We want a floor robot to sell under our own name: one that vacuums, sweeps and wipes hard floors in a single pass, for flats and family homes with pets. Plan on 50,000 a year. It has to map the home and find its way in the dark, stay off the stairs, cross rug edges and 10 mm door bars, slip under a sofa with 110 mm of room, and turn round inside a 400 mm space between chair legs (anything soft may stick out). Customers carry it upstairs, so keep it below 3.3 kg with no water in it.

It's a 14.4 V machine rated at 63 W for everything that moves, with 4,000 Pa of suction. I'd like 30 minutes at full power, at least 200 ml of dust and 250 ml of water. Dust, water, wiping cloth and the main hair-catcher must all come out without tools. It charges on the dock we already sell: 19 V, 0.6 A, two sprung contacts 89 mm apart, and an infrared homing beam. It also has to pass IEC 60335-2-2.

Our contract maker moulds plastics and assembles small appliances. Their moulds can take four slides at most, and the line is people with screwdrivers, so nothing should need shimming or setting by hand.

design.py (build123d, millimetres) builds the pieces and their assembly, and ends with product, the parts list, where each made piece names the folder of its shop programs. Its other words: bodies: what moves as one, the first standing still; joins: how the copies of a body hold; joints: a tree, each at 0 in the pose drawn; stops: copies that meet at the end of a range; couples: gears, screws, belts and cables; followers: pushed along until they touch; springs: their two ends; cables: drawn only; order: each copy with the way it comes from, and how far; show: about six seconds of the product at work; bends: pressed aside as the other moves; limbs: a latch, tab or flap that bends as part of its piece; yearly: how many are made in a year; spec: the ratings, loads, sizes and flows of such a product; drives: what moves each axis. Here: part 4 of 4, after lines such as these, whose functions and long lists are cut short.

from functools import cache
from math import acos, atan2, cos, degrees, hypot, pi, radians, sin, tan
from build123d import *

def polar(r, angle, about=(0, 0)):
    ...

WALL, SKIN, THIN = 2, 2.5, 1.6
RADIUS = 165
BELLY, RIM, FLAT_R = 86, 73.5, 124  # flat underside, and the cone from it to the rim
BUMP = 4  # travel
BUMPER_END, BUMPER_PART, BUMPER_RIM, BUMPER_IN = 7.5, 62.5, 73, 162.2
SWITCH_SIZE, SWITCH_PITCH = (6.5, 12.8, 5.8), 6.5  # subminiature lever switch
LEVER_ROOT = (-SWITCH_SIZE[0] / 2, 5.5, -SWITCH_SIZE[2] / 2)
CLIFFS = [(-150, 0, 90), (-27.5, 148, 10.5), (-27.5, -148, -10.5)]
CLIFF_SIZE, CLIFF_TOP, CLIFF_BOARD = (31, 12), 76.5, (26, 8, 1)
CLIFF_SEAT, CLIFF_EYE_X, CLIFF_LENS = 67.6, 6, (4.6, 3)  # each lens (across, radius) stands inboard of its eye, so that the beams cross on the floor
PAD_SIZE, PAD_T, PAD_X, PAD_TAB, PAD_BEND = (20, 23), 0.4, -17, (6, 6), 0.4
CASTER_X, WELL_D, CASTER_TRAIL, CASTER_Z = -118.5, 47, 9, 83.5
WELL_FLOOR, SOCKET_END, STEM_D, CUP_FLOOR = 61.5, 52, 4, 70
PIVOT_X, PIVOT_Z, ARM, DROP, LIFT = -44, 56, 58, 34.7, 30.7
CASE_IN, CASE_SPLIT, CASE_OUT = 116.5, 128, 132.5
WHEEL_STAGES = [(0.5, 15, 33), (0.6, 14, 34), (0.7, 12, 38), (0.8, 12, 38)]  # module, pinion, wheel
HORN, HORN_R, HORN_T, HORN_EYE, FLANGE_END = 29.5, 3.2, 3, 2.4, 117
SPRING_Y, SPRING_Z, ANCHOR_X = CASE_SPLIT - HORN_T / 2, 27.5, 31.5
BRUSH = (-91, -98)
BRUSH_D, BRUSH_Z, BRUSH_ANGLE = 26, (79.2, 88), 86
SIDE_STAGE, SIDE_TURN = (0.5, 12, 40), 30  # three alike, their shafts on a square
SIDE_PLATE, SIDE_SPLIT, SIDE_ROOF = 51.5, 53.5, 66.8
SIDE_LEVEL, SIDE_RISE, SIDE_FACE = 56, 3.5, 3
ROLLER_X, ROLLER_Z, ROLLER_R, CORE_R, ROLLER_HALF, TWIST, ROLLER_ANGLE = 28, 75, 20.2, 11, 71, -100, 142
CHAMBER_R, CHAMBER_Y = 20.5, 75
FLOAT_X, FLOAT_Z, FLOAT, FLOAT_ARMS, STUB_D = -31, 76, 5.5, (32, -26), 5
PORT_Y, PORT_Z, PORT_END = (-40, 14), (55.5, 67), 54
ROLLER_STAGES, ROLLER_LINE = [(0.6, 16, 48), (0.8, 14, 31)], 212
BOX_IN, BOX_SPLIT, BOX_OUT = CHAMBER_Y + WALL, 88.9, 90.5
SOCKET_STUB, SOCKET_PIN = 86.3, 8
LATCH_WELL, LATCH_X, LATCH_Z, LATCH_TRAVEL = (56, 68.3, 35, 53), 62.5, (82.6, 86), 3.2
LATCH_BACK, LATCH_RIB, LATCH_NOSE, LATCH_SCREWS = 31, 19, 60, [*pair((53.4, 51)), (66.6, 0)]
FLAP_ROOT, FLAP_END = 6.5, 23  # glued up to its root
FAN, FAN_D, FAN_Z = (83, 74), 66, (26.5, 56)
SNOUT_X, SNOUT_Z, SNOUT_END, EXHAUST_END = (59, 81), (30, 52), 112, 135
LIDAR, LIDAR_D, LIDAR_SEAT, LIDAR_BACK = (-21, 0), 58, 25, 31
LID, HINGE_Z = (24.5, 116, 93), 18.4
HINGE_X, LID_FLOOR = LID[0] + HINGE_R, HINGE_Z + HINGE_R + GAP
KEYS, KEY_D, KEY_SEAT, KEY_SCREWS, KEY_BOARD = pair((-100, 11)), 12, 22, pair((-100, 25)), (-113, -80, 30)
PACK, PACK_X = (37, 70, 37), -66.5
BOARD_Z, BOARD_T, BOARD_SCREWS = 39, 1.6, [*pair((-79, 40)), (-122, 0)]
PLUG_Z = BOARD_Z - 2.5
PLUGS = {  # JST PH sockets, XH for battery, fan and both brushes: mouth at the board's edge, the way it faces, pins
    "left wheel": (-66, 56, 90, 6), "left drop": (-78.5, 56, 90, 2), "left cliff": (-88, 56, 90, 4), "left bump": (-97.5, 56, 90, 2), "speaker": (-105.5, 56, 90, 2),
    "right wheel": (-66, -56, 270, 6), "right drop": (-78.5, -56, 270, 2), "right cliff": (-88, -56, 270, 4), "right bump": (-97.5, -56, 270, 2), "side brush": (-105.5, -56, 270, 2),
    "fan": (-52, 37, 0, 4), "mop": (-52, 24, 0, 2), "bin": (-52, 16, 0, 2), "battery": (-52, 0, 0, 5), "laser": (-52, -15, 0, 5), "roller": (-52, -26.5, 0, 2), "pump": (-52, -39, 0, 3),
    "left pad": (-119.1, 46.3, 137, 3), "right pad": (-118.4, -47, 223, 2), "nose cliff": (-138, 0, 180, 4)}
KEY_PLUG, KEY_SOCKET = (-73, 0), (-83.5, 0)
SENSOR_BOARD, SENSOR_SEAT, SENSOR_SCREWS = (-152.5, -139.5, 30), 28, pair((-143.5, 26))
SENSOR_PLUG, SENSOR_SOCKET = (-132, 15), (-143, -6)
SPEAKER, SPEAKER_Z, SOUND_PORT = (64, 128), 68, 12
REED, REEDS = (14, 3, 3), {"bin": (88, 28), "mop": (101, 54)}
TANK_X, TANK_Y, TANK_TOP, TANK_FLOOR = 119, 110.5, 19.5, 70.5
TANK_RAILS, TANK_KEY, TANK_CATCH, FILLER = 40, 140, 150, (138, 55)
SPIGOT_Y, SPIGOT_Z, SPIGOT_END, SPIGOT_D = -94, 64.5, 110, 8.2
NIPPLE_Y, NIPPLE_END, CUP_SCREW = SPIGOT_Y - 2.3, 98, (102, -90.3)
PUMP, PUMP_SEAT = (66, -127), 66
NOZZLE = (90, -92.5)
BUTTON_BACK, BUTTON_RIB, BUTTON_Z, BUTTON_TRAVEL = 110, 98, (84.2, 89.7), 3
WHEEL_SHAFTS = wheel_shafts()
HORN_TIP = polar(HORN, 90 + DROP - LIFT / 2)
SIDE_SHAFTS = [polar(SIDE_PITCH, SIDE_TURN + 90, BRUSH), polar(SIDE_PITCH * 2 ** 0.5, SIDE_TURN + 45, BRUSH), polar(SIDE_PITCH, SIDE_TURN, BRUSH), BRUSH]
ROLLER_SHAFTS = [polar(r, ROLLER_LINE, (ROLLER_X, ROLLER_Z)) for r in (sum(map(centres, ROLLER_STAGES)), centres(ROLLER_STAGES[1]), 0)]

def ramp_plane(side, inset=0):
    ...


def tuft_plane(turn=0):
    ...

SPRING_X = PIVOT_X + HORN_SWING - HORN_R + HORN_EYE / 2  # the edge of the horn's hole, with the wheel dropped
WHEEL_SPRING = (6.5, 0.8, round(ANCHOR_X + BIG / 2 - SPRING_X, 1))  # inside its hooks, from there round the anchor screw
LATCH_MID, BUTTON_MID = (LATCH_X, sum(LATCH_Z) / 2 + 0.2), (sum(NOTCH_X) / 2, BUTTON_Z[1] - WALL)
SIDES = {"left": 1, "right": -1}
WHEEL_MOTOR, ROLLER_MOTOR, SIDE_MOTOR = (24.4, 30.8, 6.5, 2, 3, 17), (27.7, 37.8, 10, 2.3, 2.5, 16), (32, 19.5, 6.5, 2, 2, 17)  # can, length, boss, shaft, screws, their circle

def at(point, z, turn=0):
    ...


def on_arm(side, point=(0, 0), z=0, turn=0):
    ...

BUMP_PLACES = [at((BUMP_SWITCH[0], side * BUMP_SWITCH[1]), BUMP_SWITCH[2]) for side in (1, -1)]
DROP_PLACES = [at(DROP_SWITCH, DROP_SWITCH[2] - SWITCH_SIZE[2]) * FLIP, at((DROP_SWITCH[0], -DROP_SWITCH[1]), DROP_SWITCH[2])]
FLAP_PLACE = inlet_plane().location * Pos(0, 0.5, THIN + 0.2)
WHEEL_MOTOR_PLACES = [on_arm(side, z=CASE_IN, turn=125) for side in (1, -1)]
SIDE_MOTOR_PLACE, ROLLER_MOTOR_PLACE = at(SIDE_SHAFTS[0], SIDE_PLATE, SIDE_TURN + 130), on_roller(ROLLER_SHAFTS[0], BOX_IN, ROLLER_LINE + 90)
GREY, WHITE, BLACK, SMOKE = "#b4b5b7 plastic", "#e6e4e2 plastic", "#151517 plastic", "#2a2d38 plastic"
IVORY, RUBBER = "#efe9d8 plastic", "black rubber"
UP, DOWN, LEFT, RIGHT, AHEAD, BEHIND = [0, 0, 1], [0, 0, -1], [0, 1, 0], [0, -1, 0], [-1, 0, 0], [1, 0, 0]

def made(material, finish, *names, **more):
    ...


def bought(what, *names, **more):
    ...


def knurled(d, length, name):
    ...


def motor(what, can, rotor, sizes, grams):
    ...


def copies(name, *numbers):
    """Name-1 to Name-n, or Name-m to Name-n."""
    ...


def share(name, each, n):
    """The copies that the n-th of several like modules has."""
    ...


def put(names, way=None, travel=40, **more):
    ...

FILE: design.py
def hinge(name, on, point, axis, moves=None, **more):
    return {"name": name, "type": "hinge", "on": on, "moves": moves or name, "at": [round(v, 3) for v in point], "axis": axis, **more}


def slide(name, on, point, axis, travel):
    return {"name": name, "type": "slide", "on": on, "moves": name, "at": list(point), "axis": axis, "range": [0, travel]}


def train(shafts, gears, stages):
    """Each shaft follows the next one, back from the output."""
    return [{"follows": a, "drive": b, "ratio": -stage[2] / stage[1], "between": [p, q]} for a, b, p, q, stage in zip(shafts, shafts[1:], gears, gears[1:], stages)][::-1]


def spots(place, *points):
    return [(place * Pos(*p)).position for p in points]


def row(point, way, count, pitch=2):
    return [Vector(point) + Vector(way) * pitch * (k - (count - 1) / 2) for k in range(count)]


def tags(place, sizes):
    """A motor's two solder tags."""
    return spots(place, *((side * (sizes[0] / 2 - 3), 0, -sizes[1] - 3.5) for side in (-1, 1)))


def harness(start, beside, way, ends, end="frame", d=1.2, colours=("red", "black", "yellow")):
    """Cores side by side from a socket to the ends on a body."""
    line, beside = [Vector(p) for p in (start, *way, ends[0])], Vector(beside)
    columns = [row(start, beside, len(ends))]
    for before, point, after in zip(line, line[1:], line[2:]):
        along = (after - before).normalized()
        beside = (beside - along * beside.dot(along)).normalized()
        columns.append(row(point, beside, len(ends), d + 0.1))
    columns.append(ends if (ends[-1] - ends[0]).dot(beside) >= 0 else ends[::-1])
    return [{"d": d, "finish": f"{colour} rubber", "through": [[body, [round(v, 2) for v in p]] for body, p in zip(["frame"] * (len(core) - 1) + [end], core)]} for colour, core in zip(colours, zip(*columns))]


def lead(plug, way, ends, **more):
    x, y, facing, _ = PLUGS[plug]
    return harness((x, y, PLUG_Z), polar(1, facing + 90), [(*polar(3, facing, (x, y)), PLUG_Z), *way], ends, **more)


def hose(*way):
    """Silicone tube 3 x 5, pushed on 4 mm nipples."""
    return {"d": 5, "finish": "clear", "through": [["frame", list(p)] for p in way]}


pieces = {
    **made("PC-ABS", GREY, "Chassis"),
    **made("ABS", GREY, "Left wheel cover", "Right wheel cover", "Roller frame", "Motor cover", "Bumper strip", "Guard", "Latch cover", "Left mop button", "Right mop button"),
    **made("ABS", WHITE, "Left wall", "Right wall", "Top shell", "Lid", "Turret", "Bumper", "Mop carrier", "Mop plate"),
    **made("ABS", BLACK, "Battery cover", "Left wheel housing", "Right wheel housing", "Left gear cover", "Right gear cover", "Wheel hub",
           "Side plate", "Roller housing", "Roller gear cover", "Roller core", "Drive cap", "Idle cap", "Fan duct", "Exhaust duct", "Filter frame", "Cliff housing"),
    **made("ABS", "clear", "Bin", "Bin lid"),
    **made("ABS", SMOKE, "Tank", "Tank lid"),
    **made("PC", "#1c2026 plastic", "Cliff window", "Bumper lens"),
    **made("acetal (POM)", IVORY, "First gear", "Third gear", "Side gear", "Brush shaft", "Roller gear", "Pivot keeper", "Water inlet"),
    **made("PA6", IVORY, "Wheel pinion", "Second gear", "Axle gear", "Side pinion", "Roller pinion", "Roller socket"),
    **made("acetal (POM)", "#1f3fa8 plastic", "Latch"),
    **made("acetal (POM)", "#2b2b2d plastic", "Caster half", "Roller gear case", "Bearing block"),
    **made("PA6-GF30", BLACK, "Left gear case", "Right gear case", "Caster cup", "Side case"),
    **made("TPU", RUBBER, "Tyre", "Side brush"),
    **made("rubber EPDM", "#6f7176 rubber", "Bumper band"),
    **made("rubber NR", "#303034 rubber", "Scraper", "Inlet flap"),
    **made("TPE", "#303034 rubber", "Blade"),
    **made("silicone", "#55585c rubber", "Suction duct", "Fill plug", "Water seat"),
    **made("silicone", "#d8d8d8 rubber", "Keypad"),
    **made("foam", "#3a3a3a foam", "Bin gasket", "Bin lid gasket", "Filter seal", "Outlet seal", "Fan gasket", "Filter foam", "Exhaust foam", "Battery pad"),
    **made("felt", "grey felt", "Felt washer"),
    **made("fabric", "#aaa2a4 fabric", "Cloth pile"),
    **made("fabric", "#8b8794 fabric", "Cloth band", "Cloth binding", "Cloth backing"),
    **made("PET", "white plastic", "Label", "Code label"),
    **made("brass C260", "nickel", "Charging pad"),
    **made("stainless spring steel 301", "stainless steel", "Bumper spring", flexible=True),
    **made("stainless steel 304", "stainless steel", "Guard wire"),
    **made("cold-heading steel C10C", "zinc steel", "Axle", "Caster stem"),
    **made("mild steel S235", "zinc steel", "Nose weight"),
    **made("spring steel", "steel", "Wheel spring"),
    **made("stainless steel 304", "stainless steel", "Latch spring", "Button spring"),
    **made("FR4", "green plastic", "Main board", "Key board", "Sensor board", "Cliff board"),
    **bought("TAPPING 2.9x9.5", "Frame screw", "Wall screw", "Body screw", "Laser screw", "Battery cover screw", "Board screw", "Housing screw", "Anchor screw", "Pump screw"),
    **bought("TAPPING 2.9x13", "Fan screw"),
    **bought("TAPPING 2.9x22", "Side case screw"),
    **bought("TAPPING 2.9x32", "Weight screw"),
    **bought("TAPPING 2.2x6.5", "Wheel cover screw", "Motor cover screw", "Key board screw", "Sensor board screw", "Strip screw", "Leaf screw", "Keeper screw", "Roller cover screw", "Latch cover screw", "Side plate screw"),
    **bought("TAPPING 2.2x6.5", "Brush screw", finish="blackened steel"),
    **bought("TAPPING 2.2x9.5", "Turret screw", "Inlet screw"),
    **bought("TAPPING 2x12", "Bump switch screw", "Drop switch screw"),
    **bought("TAPPING 2.2x9.5", "Gear case screw", finish="blackened steel"),
    **bought("TAPPING 2.2x18", "Roller case screw"),
    **bought("ISO7045 M3x5", "Wheel motor screw"),  # all motor screws are set with thread locker
    **bought("ISO7045 M2.5x5", "Roller motor screw"),
    **bought("ISO7045 M2x5", "Side motor screw"),
    **bought("ISO2338 2x14", "Gear pin", "Roller gear pin"),
    **bought("ISO2338 2x16", "Side gear pin"),
    **knurled(2, 14, "Brush pin"), **knurled(2.5, 10, "Lid pin"), **knurled(2.5, 28, "Caster pin"), **knurled(3, 16, "Roller pin"), **knurled(2, SOCKET_PIN, "Socket pin"),
    **bought("DIN6799 3.2", "Caster clip"),
    **bought("MAGNET 4x2", "Lid magnet", "Shell magnet", "Bin magnet", "Mop magnet"),
    **bought("reed switch in a moulded case 14 x 3 x 3, normally open, 30 V 0.1 A", "Reed switch", finish=BLACK, material="PBT", grams=0.3),
    **bought("sealed ball bearing 6701-2RS, 12 x 18 x 4", "Socket bearing", "Socket bearing ring", finish="steel", material="bearing steel", grams=1.5),
    **bought("oiled sintered bronze bush 5 x 8 x 3", "Axle bush", finish="bronze", material="sintered bronze", grams=0.6),
    **bought("rubber washer 2.5 x 7 x 1.5", "Lid washer", finish=RUBBER, material="rubber", grams=0.06),
    **bought("rubber damping washer 3.3 x 8 x 1.5", "Fan mount", finish=RUBBER, material="rubber", grams=0.1),
    **motor("brushed DC motor 370, 14.4 V 6 W, 5,400 rpm, with knurled shaft and Hall encoder", "Wheel motor", "Wheel rotor", WHEEL_MOTOR, (54, 2)),
    **motor("brushed DC motor 385, 14.4 V 15 W, 8,000 rpm, with knurled shaft", "Roller motor", "Roller rotor", ROLLER_MOTOR, (74.5, 1.5)),
    **motor("brushed DC motor 500, 14.4 V 2 W, 6,000 rpm, with knurled shaft", "Side motor", "Side rotor", SIDE_MOTOR, (44.3, 0.7)),
    **bought("centrifugal blower fan with brushless motor and driver, 14.4 V 30 W, 28,000 rpm, 4,000 Pa", "Fan", finish=BLACK, material="PBT", grams=135),
    **bought("centrifugal blower fan with brushless motor and driver, 14.4 V 30 W, 28,000 rpm, 4,000 Pa", "Impeller", finish="dark grey plastic", material="PBT", grams=35),
    **bought("360 degree laser scanner with belt motor, 5 V 2 W", "Laser base", finish=BLACK, material="ABS", grams=115),
    **bought("360 degree laser scanner with belt motor, 5 V 2 W", "Laser head", finish="dark grey plastic", material="ABS", grams=55),
    **bought("lithium-ion battery pack 4S1P 18650, 14.4 V 2,600 mAh, with protection and thermistor", "Battery", finish="#2456b0 plastic", material="cells", grams=200),
    **bought("peristaltic water pump with geared motor, 5 V 2 W, whose rollers pinch the tube shut at rest", "Pump", finish="light grey plastic", material="PP", grams=40),
    **bought("sprung poppet valve cartridge 6 x 9 for water tanks, normally shut, opened by a pin", "Check valve", finish="white plastic", material="acetal", grams=0.3),
    **bought("self-adhesive vent membrane 8 mm, passes air and holds water", "Tank vent", finish="white plastic", material="ePTFE", grams=0.02),
    **bought("speaker 22 mm, 8 ohm 1 W", "Speaker", finish=BLACK, material="steel", grams=5),
    **bought("subminiature microswitch with long lever, 30 V 0.1 A", "Bump switch", finish=BLACK, material="PBT", grams=0.7),
    **bought("subminiature microswitch with long lever, 30 V 0.1 A", "Bump lever", finish="stainless steel", material="stainless steel", grams=0.1),
    **bought("subminiature microswitch with 17 mm lever, 30 V 0.1 A", "Drop switch", finish=BLACK, material="PBT", grams=0.7),
    **bought("subminiature microswitch with 17 mm lever, 30 V 0.1 A", "Drop lever", finish="stainless steel", material="stainless steel", grams=0.1),
    **bought("pleated HEPA filter 96 x 48 x 8, with a sealing edge of foam", "Filter", finish="white paper", material="paper", grams=12),
    **bought("nylon bristle tuft, 0.15 mm filaments", "Tuft", finish="#4a4846 plastic", material="nylon bristles", grams=0.3, flexible=True),
    **bought("nylon bristle strip brush on a T-shaped back, 9 mm high", "Bristle row", finish="#1a1a1a fabric", material="nylon bristles", grams=3, flexible=True),
    **bought("hook-and-loop tape 20 x 60, both halves", "Hook tape", finish="white fabric", material="fabric", grams=0.5),
}

ROLLER = ["Roller core-1", "Drive cap-1", "Idle cap-1", "Roller pin-1", "Blade-1", *copies("Bristle row", 2)]
GUARD_SET = ["Guard-1", *copies("Guard wire", 2), "Scraper-1", "Latch cover-1", *copies("Latch cover screw", 3)]
bodies = {
    "frame": ["Chassis-1"],
    "bumper": ["Bumper-1", "Bumper lens-1", "Bumper band-1", "Bumper strip-1", *copies("Strip screw", 8)],
    "caster": ["Caster cup-1", "Caster stem-1", "Caster clip-1", "Caster pin-1"], "caster roller": copies("Caster half", 2),
    "side brush": ["Brush shaft-1", "Side brush-1", *copies("Tuft", 3), "Brush screw-1"],
    "side rotor": ["Side rotor-1", "Side pinion-1"], "side gear 1": ["Side gear-1"], "side gear 2": ["Side gear-2"],
    "roller housing": ["Roller housing-1", "Suction duct-1", "Roller gear case-1", "Roller gear cover-1", *copies("Roller case screw", 2), "Roller cover screw-1", "Roller motor-1",
                       *copies("Roller motor screw", 2), "Roller gear pin-1", "Socket bearing-1", "Socket pin-1", "Bearing block-1", *GUARD_SET, *copies("Latch spring", 2)],
    "roller": ["Roller socket-1", "Socket bearing ring-1", *ROLLER], "roller gear": ["Roller gear-1"], "roller rotor": ["Roller rotor-1", "Roller pinion-1"],
    "fan": ["Impeller-1"], "laser": ["Laser head-1"], "lid": ["Lid-1", *copies("Lid pin", 2), *copies("Lid washer", 2), *copies("Lid magnet", 2)]}
joints = [
    slide("bumper", "frame", (-RADIUS, 0, BUMPER_PART), BEHIND, BUMP),  # it also rocks a little, so that a knock from one side trips that side's switch first
    hinge("caster", "frame", (CASTER_X, 0, WELL_FLOOR), UP),
    hinge("caster roller", "caster", (CASTER_X - CASTER_TRAIL, 0, CASTER_Z), LEFT),
    *(hinge(name, "frame", (*p, z), UP) for name, p, z in zip(("side rotor", "side gear 1", "side gear 2", "side brush"), SIDE_SHAFTS, (SIDE_PLATE, SIDE_LEVEL + 3, SIDE_LEVEL + 6, SIDE_ROOF + 4))),
    hinge("roller housing", "frame", (FLOAT_X, 0, FLOAT_Z), RIGHT, range=[0, FLOAT], holds_by="load"),
    *(hinge(name, "roller housing", (x, -BOX_IN, z), LEFT) for name, (x, z) in zip(("roller rotor", "roller gear", "roller"), ROLLER_SHAFTS)),
    hinge("fan", "frame", (*FAN, FAN_Z[0] + 6), UP),
    hinge("laser", "frame", (*LIDAR, LIDAR_SEAT), UP),
    hinge("lid", "frame", (HINGE_X, 0, HINGE_Z), LEFT, range=[0, 92], lifted=True, holds_by=["Lid washer-1", "Top shell-1"])]
couples = [*train(["side rotor", "side gear 1", "side gear 2", "side brush"], ["Side pinion-1", "Side gear-1", "Side gear-2", "Brush shaft-1"], [SIDE_STAGE] * 3),
           *train(["roller rotor", "roller gear", "roller"], ["Roller pinion-1", "Roller gear-1", "Roller socket-1"], ROLLER_STAGES)]
stops = [{"joint": "bumper", "at": end, "between": [name, "Chassis-1"]} for end, name in ((0, "Bumper strip-1"), (BUMP, "Bumper-1"))]
stops += [{"joint": "roller housing", "at": 0, "between": ["Roller housing-1", "Top shell-1"]}, {"joint": "roller housing", "at": FLOAT, "between": ["Roller housing-1", "Roller frame-1"]}]
drives = [
    {"joint": "side brush", "by": ["Side motor-1", "Side rotor-1"], "rated": 0.04, "peak": 0.15, "speed": 970, "brake": False},
    {"joint": "roller", "by": ["Roller motor-1", "Roller rotor-1"], "rated": 0.06, "peak": 0.25, "speed": 7200, "brake": False},
    {"joint": "fan", "by": ["Fan-1", "Impeller-1"], "rated": 0.0075, "peak": 0.02, "speed": 168000, "brake": False},
    {"joint": "laser", "by": ["Laser base-1", "Laser head-1"], "rated": 0.004, "peak": 0.015, "speed": 1800, "brake": False}]
joins = [
    *([name, "Chassis-1", "glue"] for name in ("Label-1", "Speaker-1", *copies("Charging pad", 2), *copies("Cliff housing", 3), *copies("Reed switch", 2))),
    *([name, f"Cliff housing-{k}", "glue"] for k in (1, 2, 3) for name in (f"Cliff board-{k}", *share("Cliff window", 2, k))),
    ["Code label-1", "Right wall-1", "glue"], ["Bumper lens-1", "Bumper-1", "glue"], ["Bumper band-1", "Bumper-1", "glue"],
    *([name, "Lid-1", "press"] for name in copies("Lid pin", 2)), *([name, "Lid-1", "glue"] for name in copies("Lid magnet", 2)),
    *([name, "Top shell-1", "glue"] for name in copies("Shell magnet", 2)),
    ["Caster half-2", "Caster half-1", "weld"], ["Caster stem-1", "Caster cup-1", "press"], ["Caster pin-1", "Caster cup-1", "press"], ["Caster clip-1", "Caster stem-1", "snap"],
    ["Side pinion-1", "Side rotor-1", "press"], ["Brush pin-1", "Side plate-1", "press"],
    *([name, "Side brush-1", "overmould"] for name in copies("Tuft", 3)),
    ["Roller pinion-1", "Roller rotor-1", "press"], ["Suction duct-1", "Roller housing-1", "press"],
    ["Socket bearing-1", "Roller gear case-1", "press"], ["Socket bearing ring-1", "Roller socket-1", "press"], ["Socket pin-1", "Roller gear cover-1", "press"],
    ["Drive cap-1", "Roller core-1", "glue"], ["Idle cap-1", "Roller core-1", "glue"], ["Roller pin-1", "Idle cap-1", "press"],
    ["Blade-1", "Roller core-1", "overmould"], *([name, "Blade-1", "snap"] for name in copies("Bristle row", 2)),
    ["Guard-1", "Roller housing-1", "snap"], ["Scraper-1", "Guard-1", "glue"], *([name, "Guard-1", "glue"] for name in copies("Guard wire", 2)),
    ["Bin-1", "Top shell-1", "snap"], ["Bin lid-1", "Bin-1", "snap"], ["Bin lid gasket-1", "Bin lid-1", "glue"], ["Inlet flap-1", "Bin-1", "glue"], ["Battery pad-1", "Battery-1", "glue"],
    ["Filter seal-1", "Filter frame-1", "glue"], ["Outlet seal-1", "Filter frame-1", "glue"], ["Bin magnet-1", "Bin-1", "glue"], ["Mop magnet-1", "Mop carrier-1", "glue"],
    ["Bin gasket-1", "Fan duct-1", "glue"], ["Fan gasket-1", "Fan duct-1", "glue"], ["Exhaust duct-1", "Fan-1", "glue"], ["Exhaust foam-1", "Exhaust duct-1", "press"],
    ["Tank lid-1", "Tank-1", "weld"], ["Tank vent-1", "Tank lid-1", "glue"], ["Fill plug-1", "Tank lid-1", "press"], ["Check valve-1", "Tank-1", "press"], ["Tank lid-1", "Top shell-1", "snap"], ["Water seat-1", "Water inlet-1", "press"],
    ["Mop plate-1", "Mop carrier-1", "weld"], *([name, other, how] for name in copies("Hook tape", 3) for other, how in (("Mop plate-1", "glue"), ("Cloth backing-1", "sew"))),  # the tape's two halves peel apart to wash the cloth
    *([name, "Cloth backing-1", "sew"] for name in ("Cloth pile-1", "Cloth band-1", "Cloth binding-1"))]
bends = [["Bumper spring-1", "Bumper-1"], ["Suction duct-1", "Bin-1"], *([name, "Tyre-2"] for name in copies("Tuft", 3))]
limbs = [{"name": "inlet flap", "of": "Inlet flap-1", "box": [[PORT_Y[0] - 2, FLAP_ROOT, -1], [PORT_Y[1] + 2, FLAP_END + 1, 1]],
          "at": [round(v, 2) for v in spots(FLAP_PLACE, (0, FLAP_ROOT, 0.25))[0]], "axis": LEFT, "range": [0, 70]}]
flows = [{"of": "air", "bar": 0.04, "in": [ROLLER_X + 19, -9, 62.5], "out": [sum(SNOUT_X) / 2, EXHAUST_END - 8, sum(SNOUT_Z) / 2], "open": {"inlet flap": 70}},
         {"of": "water", "bar": 0.005, "in": [*FILLER, TANK_TOP + 10], "out": [NIPPLE_END + 1, NIPPLE_Y, SPIGOT_Z]}]  # it goes on by hoses, pump, spout and gutter to the cloth
springs, followers, cables, arm_steps = [], [], [], []

for n, (hand, s) in enumerate(SIDES.items(), 1):
    case, cover, tub, button = (f"{hand.title()} {name}-1" for name in ("gear case", "gear cover", "wheel housing", "mop button"))
    arm, out, back = f"{hand} arm", [0, s, 0], [0, -s, 0]
    shafts = [f"{hand} {name}" for name in ("rotor", "first gear", "second gear", "third gear", "wheel")]
    gears = [f"{name}-{n}" for name in ("Wheel pinion", "First gear", "Second gear", "Third gear", "Axle gear")]
    bushes = share("Axle bush", 2, n)
    bodies[arm] = [case, cover, f"Wheel motor-{n}", *bushes, *share("Gear case screw", 3, n), *share("Wheel motor screw", 2, n), *share("Gear pin", 3, n)]
    bodies.update({shaft: [gear] for shaft, gear in zip(shafts, gears)})
    bodies[shafts[0]].append(f"Wheel rotor-{n}")
    bodies[shafts[4]] += [f"Axle-{n}", f"Wheel hub-{n}", f"Tyre-{n}"]
    bodies.update({f"{hand} latch": [f"Latch-{n}"], f"{hand} mop button": [button], f"{hand} bump lever": [f"Bump lever-{n}"], f"{hand} drop lever": [f"Drop lever-{n}"]})
    joints += [hinge(arm, "frame", (PIVOT_X, s * CASE_IN, PIVOT_Z), LEFT, range=[0, LIFT]),
               *(hinge(shaft, arm, on_arm(s, p, CASE_IN + 3).position, LEFT) for shaft, p in zip(shafts, WHEEL_SHAFTS)),
               hinge(f"{hand} bump lever", "frame", spots(BUMP_PLACES[n - 1], LEVER_ROOT)[0], UP, range=[0, 30]),
               hinge(f"{hand} drop lever", "frame", spots(DROP_PLACES[n - 1], LEVER_ROOT)[0], [0, 0, s], range=[0, 12]),
               slide(f"{hand} latch", "roller housing", (LATCH_X, s * LATCH_NOSE, LATCH_MID[1]), back, LATCH_TRAVEL),
               slide(f"{hand} mop button", "frame", (BUTTON_MID[0], s * BUTTON_BACK, BUTTON_MID[1]), back, BUTTON_TRAVEL)]
    couples += train(shafts, gears, WHEEL_STAGES)
    followers += [{"joint": f"{hand} bump lever", "between": [f"Bump lever-{n}", "Bumper-1"], "toward": -1}, {"joint": f"{hand} drop lever", "between": [f"Drop lever-{n}", case], "toward": 1}]
    stops += [{"joint": arm, "at": end, "between": [case, tub]} for end in (0, LIFT)]
    stops += [{"joint": f"{hand} latch", "at": end, "between": [f"Latch-{n}", "Guard-1"]} for end in (0, LATCH_TRAVEL)]
    stops += [{"joint": f"{hand} mop button", "at": end, "between": [button, "Mop carrier-1"]} for end in (0, BUTTON_TRAVEL)]
    drives.append({"joint": shafts[4], "by": [f"Wheel motor-{n}", f"Wheel rotor-{n}"], "rated": 0.15, "peak": 0.5, "speed": 600, "brake": False})
    joins += [[gears[0], f"Wheel rotor-{n}", "press"], [gears[4], f"Axle-{n}", "press"], [f"Wheel hub-{n}", f"Axle-{n}", "press"], [f"Tyre-{n}", f"Wheel hub-{n}", "overmould"],
              *([name, case, "press"] for name in bushes)]
    springs += [{"copy": f"Wheel spring-{n}", "from": [arm, [round(v, 2) for v in on_arm(s, HORN_TIP, SPRING_Y).position + Vector(HORN_EYE / 2, 0, 0)]], "to": ["frame", [SPRING_X + WHEEL_SPRING[2], s * SPRING_Y, SPRING_Z]]},
                {"copy": f"Latch spring-{n}", "from": ["roller housing", [LATCH_X, s * LATCH_RIB, LATCH_MID[1]]], "to": [f"{hand} latch", [LATCH_X, s * LATCH_BACK, LATCH_MID[1]]]},
                {"copy": f"Button spring-{n}", "from": ["frame", [BUTTON_MID[0], s * BUTTON_RIB, BUTTON_MID[1]]], "to": [f"{hand} mop button", [BUTTON_MID[0], s * BUTTON_BACK, BUTTON_MID[1]]]}]
    arm_steps += [
        {"group": f"{hand} wheel", "steps": [put(f"Wheel hub-{n}"), put(f"Tyre-{n}", out)]},
        {"group": f"{hand} axle", "steps": [put(gears[4]), put(f"Axle-{n}", out)]},
        {"group": arm, "steps": [put(case), put(bushes[0], back), put(bushes[1], out), put([f"Wheel motor-{n}", f"Wheel rotor-{n}"], back), put(share("Wheel motor screw", 2, n), out),
                                 put(gears[0], out), put(share("Gear pin", 3, n), out), put([gears[1], gears[3]], out), put(gears[2], out), put(f"@{hand} axle", out),
                                 put(f"@{hand} wheel", back), put(cover, out), put(share("Gear case screw", 3, n), out)]},  # the wheel is pressed on while the axle's head is bare for the anvil
        put(tub, DOWN, 70), put(share("Housing screw", 3, n), DOWN, 70), put(f"@{arm}", UP, 75),
        put(f"{hand.title()} wheel cover-1", UP), put(share("Wheel cover screw", 3, n), UP),
        put([f"Drop switch-{n}", f"Drop lever-{n}"], DOWN), put(share("Drop switch screw", 2, n), DOWN), put(f"Wheel spring-{n}", DOWN), put(f"Anchor screw-{n}", DOWN)]

# Supply: the 14.4 V pack (8 A protection) feeds the main board through a 6 A fuse. The dock gives 19 V 0.6 A through the two pads to a charger that needs no controller
# (0.1 A into a flat pack, 0.5 A, then 16.8 V; thermistor and timer), and to the logic. The power key latches the logic on; switched off, the robot draws under 0.1 mA.
# 14.4 V, behind the drive switch: two wheel bridges (1.2 A stall each), roller switch (2.5 A), side brush switch (0.5 A), the fan's own driver (2.1 A).
# 5 V 1.5 A: laser scanner, pump switch, speaker switch. 3.3 V 0.8 A: controller, mapping computer with its radio, inertial sensor, encoders, pulsed cliff boards, keys, dock receivers.
# Each motor, encoder, switch and sensor has the lead below that is named for its socket. No brakes; the keys, the drop switches and a missing bin stop the drives, and a missing mop
# the pump, through the controller. Its watchdog, or the power key held for 3 s, resets it, which opens the drive switch and the latch.
SWITCH_TAGS = [(SWITCH_SIZE[0] / 2 + 3, y, -SWITCH_SIZE[2] / 2) for y in (-5, 0)]
for n, (hand, s) in enumerate(SIDES.items()):
    mirrored = lambda *way: [(x, s * y, z) for x, y, z in way]
    cables += [
        *lead(f"{hand} wheel", mirrored((-63, 65, 40), (-57, 65, 49), (-53, 69, 55)), spots(WHEEL_MOTOR_PLACES[n], *((x, 8.2, -WHEEL_MOTOR[1] - 8) for x in (-3, 0, 3))), end=f"{hand} arm"),
        *lead(f"{hand} drop", mirrored((-77, 68, 34), (-60, 78, 32.5), (-35, 88, 29), (-22, 97, 28.2), (-20, 104, 28.2), (-20.5, 110, 28.2)), spots(DROP_PLACES[n], *SWITCH_TAGS)),
        *lead(f"{hand} cliff", mirrored((-86, 66, 33), (-81, 78, 26), (-80, 116, 24), (-66, 139, 30), (-40, 146, 46), (-28.5, 148, 58)), row((CLIFFS[1][0], s * CLIFFS[1][1], CLIFF_SEAT - CLIFF_BOARD[2]), BEHIND, 3, 1.3)),
        *lead(f"{hand} bump", mirrored((-100, 65, 40.5), (-106, 65, 52), (-111, 63.5, 61)), spots(BUMP_PLACES[n], *SWITCH_TAGS)),
        *lead(f"{hand} pad", mirrored((-123.5, 55, 42), (-120, 56, 56), (-117, 56, 68)), spots(ramp_plane(s).location, (PAD_X, s * PAD_SIZE[1] / 2, -PAD_TAB[1])), colours=["red" if s > 0 else "black"])]
cables += [
    *lead("nose cliff", [(-144.5, 0, 39.5), (-144, 0, 44.5), (-140, 0, 48), (-139.5, 0, 52.5), (-143, 0, 56.3), (-148, 0, 61)], row((CLIFFS[0][0], 0, CLIFF_SEAT - CLIFF_BOARD[2]), LEFT, 3, 1.3)),
    *lead("speaker", [(-103, 69, 32), (-87, 110, 25), (-62, 138, 24), (-20, 135.5, 25), (18, 135, 24), (43, 135, 28), (48, 133, 52)], row((SPEAKER[0] - 9, SPEAKER[1], SPEAKER_Z - 2.2), LEFT, 2, 4)),
    *lead("side brush", [(-105, -64, 33), (-104, -68, 25), (-105, -74, 22)], tags(SIDE_MOTOR_PLACE, SIDE_MOTOR)),
    *lead("fan", [(-43, 40, 36), (-40, 56, 33), (-28, 68, 30), (10, 71, 29), (45, 73, 28.5)], row((FAN[0] - 18, FAN[1], FAN_Z[0] + 2), LEFT, 3), d=1.4),
    *lead("bin", [(-40, 18, 41), (-20, 25, 41), (20, 40, 41), (38, 42, 42), (54, 42.5, 52), (58, 42, 66), (63, 41, 76), (72, 37, 79), (77, 31, 80)], row((REEDS["bin"][0] - REED[0] / 2, REEDS["bin"][1], BELLY - SKIN - 1.5), LEFT, 2, 1.4)),
    *lead("mop", [(-41, 24, 40), (-20, 29, 41), (20, 44, 41), (38, 46, 42), (53, 46, 52), (57, 46, 66), (63, 48, 76), (82, 54, 80)], row((REEDS["mop"][0] - REED[0] / 2, REEDS["mop"][1], BELLY - SKIN - 1.5), LEFT, 2, 1.4)),
    *lead("battery", [(-42, 0, 39), (-38, 0, 46), (-41, 0, 53)], row((PACK_X + PACK[0] / 2, 0, 56), LEFT, 3), d=1.6),
    *lead("roller", [(-38, -27, 43), (-18, -18, 46), (-4, -15, 51), (1, -21, 57)], tags(ROLLER_MOTOR_PLACE, ROLLER_MOTOR), end="roller housing", d=1.4),
    *lead("pump", [(-42, -45, 35), (-40, -62, 29), (-56, -85, 25), (-69, -112, 22), (-62, -138, 24), (-20, -135.5, 25), (18, -135, 24), (42, -131, 22), (55, -128, 22)], row((*PUMP, 27.5), BEHIND, 2, 12)),
    # The top's three leads lie in service loops, each over 130 long
    *lead("laser", [(-38, -15, 37.5), (-10, -20, 37.5), (10, -18, 37.5), (18, -4, 37.5), (10, 10, 37.5), (-8, 15, 37.5), (-24, 17, 36.5), (-29, 17, 34.5)], row((-30, 17, LIDAR_BACK), LEFT, 3)),
    *harness((*KEY_PLUG, BOARD_Z - 6), LEFT, [(-73, 2, 29.5), (-73, 14, 28.5), (-70, 36, 27), (-70, 54, 26), (-77, 62, 25), (-84, 54, 24), (-78, 38, 23), (-74, 14, 23), (-76, 2, 23.5)],
             row((KEY_SOCKET[0] + 2.5, KEY_SOCKET[1], KEY_SEAT + BOARD_T + 0.8), LEFT, 3, 1.3)),
    *harness((*SENSOR_PLUG, BOARD_Z - 6), LEFT, [(-131, 14, 29), (-123, 6, 28), (-120, -20, 27), (-114, -44, 26), (-118, -57, 25), (-127, -52, 25), (-127, -30, 24), (-130, -10, 24), (-135, -6, 26)],
             row((SENSOR_SOCKET[0] + 2.5, SENSOR_SOCKET[1], SENSOR_SEAT - 0.8), LEFT, 3, 1.3)),
    hose((NIPPLE_END, NIPPLE_Y, SPIGOT_Z), (93, -97.5, 63.5), (86, -100, 56), (77, -101, 45.5), (72, -106, 40), (PUMP[0] + 4, PUMP[1] + 14, 38)),  # tank to pump
    hose((PUMP[0] - 4, PUMP[1] + 14, 38), (63, -102, 39), (70, -93, 46), (84, -90.5, 60), (*NOZZLE, 74))]  # pump to spout

body_steps = [
    put("Chassis-1"), put("Label-1", UP), put(copies("Charging pad", 2), UP),
    put(copies("Cliff housing", 3), DOWN, 60), put(copies("Cliff window", 6), UP), put(copies("Cliff board", 3), DOWN, 60),
    put(copies("Reed switch", 2), DOWN, 70), put(copies("Nose weight", 2), DOWN, 60), put(copies("Weight screw", 2), DOWN, 60),
    {"group": "caster roller", "steps": [put("Caster half-1"), put("Caster half-2", RIGHT)]},
    {"group": "caster", "steps": [put("Caster cup-1"), put("Caster stem-1", UP), put("@caster roller", UP), put("Caster pin-1", LEFT)]},
    put("@caster", UP), put("Caster clip-1", AHEAD, 8),
    put("Bumper spring-1", DOWN), put(copies("Leaf screw", 2), DOWN),
    put(["Bump switch-1", "Bump lever-1"], DOWN, 60), put(["Bump switch-2", "Bump lever-2"], DOWN, 60), put(copies("Bump switch screw", 4), DOWN, 60),
    put("Roller frame-1", UP), put(copies("Frame screw", 3), UP),
    {"group": "roller cover", "steps": [put("Roller gear cover-1"), put("Socket pin-1", RIGHT)]},
    {"group": "roller drive", "steps": [put("Roller gear case-1"), put(["Roller motor-1", "Roller rotor-1"], LEFT), put(copies("Roller motor screw", 2), RIGHT), put("Roller pinion-1", RIGHT),
                                        put(["Socket bearing-1", "Socket bearing ring-1"], RIGHT), put("Roller gear pin-1", RIGHT), put("Roller socket-1", RIGHT), put("Roller gear-1", RIGHT),
                                        put("@roller cover", RIGHT), put("Roller cover screw-1", RIGHT)]},
    {"group": "roller", "steps": [put("Roller core-1"), put("Blade-1", LEFT, 150),
                                  *(put(name, [round(cos(radians(a)), 3), 0, round(sin(radians(a)), 3)], 25) for name, a in zip(copies("Bristle row", 2), (ROLLER_ANGLE + TWIST / 2 + k for k in (90, 270)))),
                                  put("Drive cap-1", RIGHT), put("Idle cap-1", LEFT), put("Roller pin-1", LEFT), put("Bearing block-1", LEFT)]},
    {"group": "roller housing", "steps": [put("Roller housing-1"), put("@roller drive", RIGHT, 50), put(copies("Roller case screw", 2), RIGHT), put("Suction duct-1", BEHIND),
                                          put("@roller", path=[[0, 8, 1.5], [0, 0, 50]], turn={"at": [ROLLER_X, -CHAMBER_Y - 1, ROLLER_Z], "axis": BEHIND, "angle": 11})]},
    {"group": "roller module", "steps": [put("Guard-1"), put(copies("Guard wire", 2), UP), put("Scraper-1", UP), put(copies("Latch", 2), DOWN), put(copies("Latch spring", 2), DOWN),
                                         put("Latch cover-1", DOWN), put(copies("Latch cover screw", 3), DOWN),
                                         put("@roller housing", DOWN, aside={"Latch-1": [0, -LATCH_TRAVEL, 0], "Latch-2": [0, LATCH_TRAVEL, 0]})]},
    put("@roller module", DOWN, 80), put(copies("Pivot keeper", 2), DOWN, 60), put(copies("Keeper screw", 4), DOWN, 60),
    put("Motor cover-1", UP), put(copies("Motor cover screw", 2), UP),
    {"group": "side drive", "steps": [put("Side plate-1"), put(["Side motor-1", "Side rotor-1"], DOWN), put(copies("Side motor screw", 2), UP), put("Side pinion-1", UP),
                                      put([*copies("Side gear pin", 2), "Brush pin-1"], UP), put("Side gear-1", UP), put("Side gear-2", UP), put("Brush shaft-1", UP), put("Side case-1", UP), put("Side plate screw-1", DOWN)]},
    put("@side drive", DOWN, 70), put(copies("Side case screw", 2), DOWN, 60),
    *arm_steps,
    put("Speaker-1", DOWN, 60), put("Left wall-1", LEFT), put("Right wall-1", RIGHT), put(copies("Wall screw", 4), DOWN, 60), put("Code label-1", RIGHT),
    {"group": "water inlet", "steps": [put("Water inlet-1"), put("Water seat-1", BEHIND)]},
    put("@water inlet", DOWN, 60), put("Inlet screw-1", DOWN, 60), put("Pump-1", DOWN, 60), put(copies("Pump screw", 2), DOWN, 60),
    {"group": "fan duct", "steps": [put("Fan duct-1"), put("Bin gasket-1", RIGHT), put("Fan gasket-1", DOWN)]},
    put("@fan duct", DOWN, 65), put(copies("Fan mount", 3), DOWN, 50),
    {"group": "fan", "steps": [put(["Fan-1", "Impeller-1"]), put("Exhaust duct-1", LEFT), put("Exhaust foam-1", LEFT)]},
    put("@fan", DOWN, 50), put(copies("Fan screw", 3), DOWN, 50),
    put("Battery-1", DOWN, 70), put("Battery pad-1", DOWN), put("Battery cover-1", DOWN, 60), put(copies("Battery cover screw", 4), DOWN, 70), put("Main board-1", DOWN), put(copies("Board screw", 3), DOWN),
    {"group": "filter", "steps": [put("Filter frame-1"), put("Filter foam-1", DOWN), put("Filter-1", DOWN), put("Filter seal-1", DOWN), put("Outlet seal-1", LEFT)]},
    {"group": "bin lid", "steps": [put("Bin lid-1"), put("Bin lid gasket-1", UP)]},
    {"group": "bin", "steps": [put("Bin-1"), put("Bin magnet-1", UP), put("Inlet flap-1", path=[[5, 0, 0], [0, 0, -60]]), put("@filter", DOWN, 60), put("@bin lid", DOWN)]},
    {"group": "lid", "steps": [put("Lid-1"), put(copies("Lid magnet", 2), UP), put("Lid washer-1", LEFT), put("Lid washer-2", RIGHT)]},
    {"group": "top", "steps": [put("Top shell-1"), put("Keypad-1", UP), put("Key board-1", UP), put(copies("Key board screw", 2), UP), put("Turret-1", DOWN), put(copies("Turret screw", 3), UP),
                               put("Sensor board-1", UP), put(copies("Sensor board screw", 2), UP),
                               put(["Laser base-1", "Laser head-1"], UP), put(copies("Laser screw", 3), UP), put(copies("Shell magnet", 2), DOWN), put("@bin", DOWN, 70), put("@lid", DOWN),
                               put("Lid pin-1", LEFT, 12), put("Lid pin-2", RIGHT, 12)]},
    put("@top", DOWN, 80), put(copies("Body screw", 6), UP, 70),  # the top's three leads are plugged in while it is held 80 away
    {"group": "bumper", "steps": [put("Bumper-1"), put("Bumper lens-1", BEHIND), put("Bumper band-1", UP)]},
    put("@bumper", AHEAD, 180), put("Bumper strip-1", UP), put(copies("Strip screw", 8), UP),
    {"group": "side brush", "steps": [put("Side brush-1"), *(put(f"Tuft-{k + 1}", list((at(BRUSH, 0, BRUSH_ANGLE) * tuft_plane(120 * k).location).z_axis.direction)) for k in range(3))]},
    put("Felt washer-1", UP), put("@side brush", UP), put("Brush screw-1", UP),
    {"group": "tank", "steps": [put("Tank lid-1"), put("Tank vent-1", UP), put("Tank-1", UP, 60), put("Fill plug-1", DOWN), put("Check valve-1", AHEAD)]},
    put("@tank", BEHIND, 70)]
order = [
    {"group": "body", "steps": body_steps},
    {"group": "cloth", "steps": [put("Cloth backing-1"), put("Cloth pile-1", UP), put("Cloth band-1", UP), put("Cloth binding-1", UP)]},
    put("Mop carrier-1"), put(["Left mop button-1", "Right mop button-1"], UP), put(copies("Button spring", 2), UP), put("Mop magnet-1", UP), put("Mop plate-1", UP), put(copies("Hook tape", 3), UP), put("@cloth", UP),
    put("@body", DOWN, 60, aside={"Left mop button-1": [0, -BUTTON_TRAVEL, 0], "Right mop button-1": [0, BUTTON_TRAVEL, 0]})]


def cleaning(turns, left, right, **more):
    return {"left wheel": left, "right wheel": right, "side brush": -480 * turns, "roller": 720 * turns, "fan": 1440 * turns, "laser": 540 * turns, **more}


product = {
    "name": "Robot vacuum and mop",
    "yearly": 50000,
    "pieces": pieces, "bodies": bodies, "joins": joins, "joints": joints, "stops": stops, "couples": couples, "drives": drives,
    "springs": springs, "followers": followers, "bends": bends, "limbs": limbs, "cables": cables, "order": order,
    "show": [
        {"move": {"left arm": LIFT, "right arm": LIFT, "roller housing": 1.4, "caster": 180}, "seconds": 1},
        {"move": cleaning(2, 360, 360, **{"caster roller": -1040}), "seconds": 2, "steady": True},
        {"move": cleaning(2.5, 380, 380, bumper=BUMP), "seconds": 0.5, "steady": True},
        {"move": cleaning(3.5, 200, 560, bumper=0, caster=270), "seconds": 1, "steady": True},
        {"move": cleaning(4.5, 360, 720, caster=180, **{"roller housing": FLOAT, "left arm": 12, "caster roller": -1560}), "seconds": 1, "steady": True},
        {"move": {"left arm": 0, "right arm": 0, "roller housing": 0, "caster": 0}, "seconds": 0.8}],
    "spec": {"grams": 2900, "volts": 14.4, "watts": 63, "flows": flows},
}
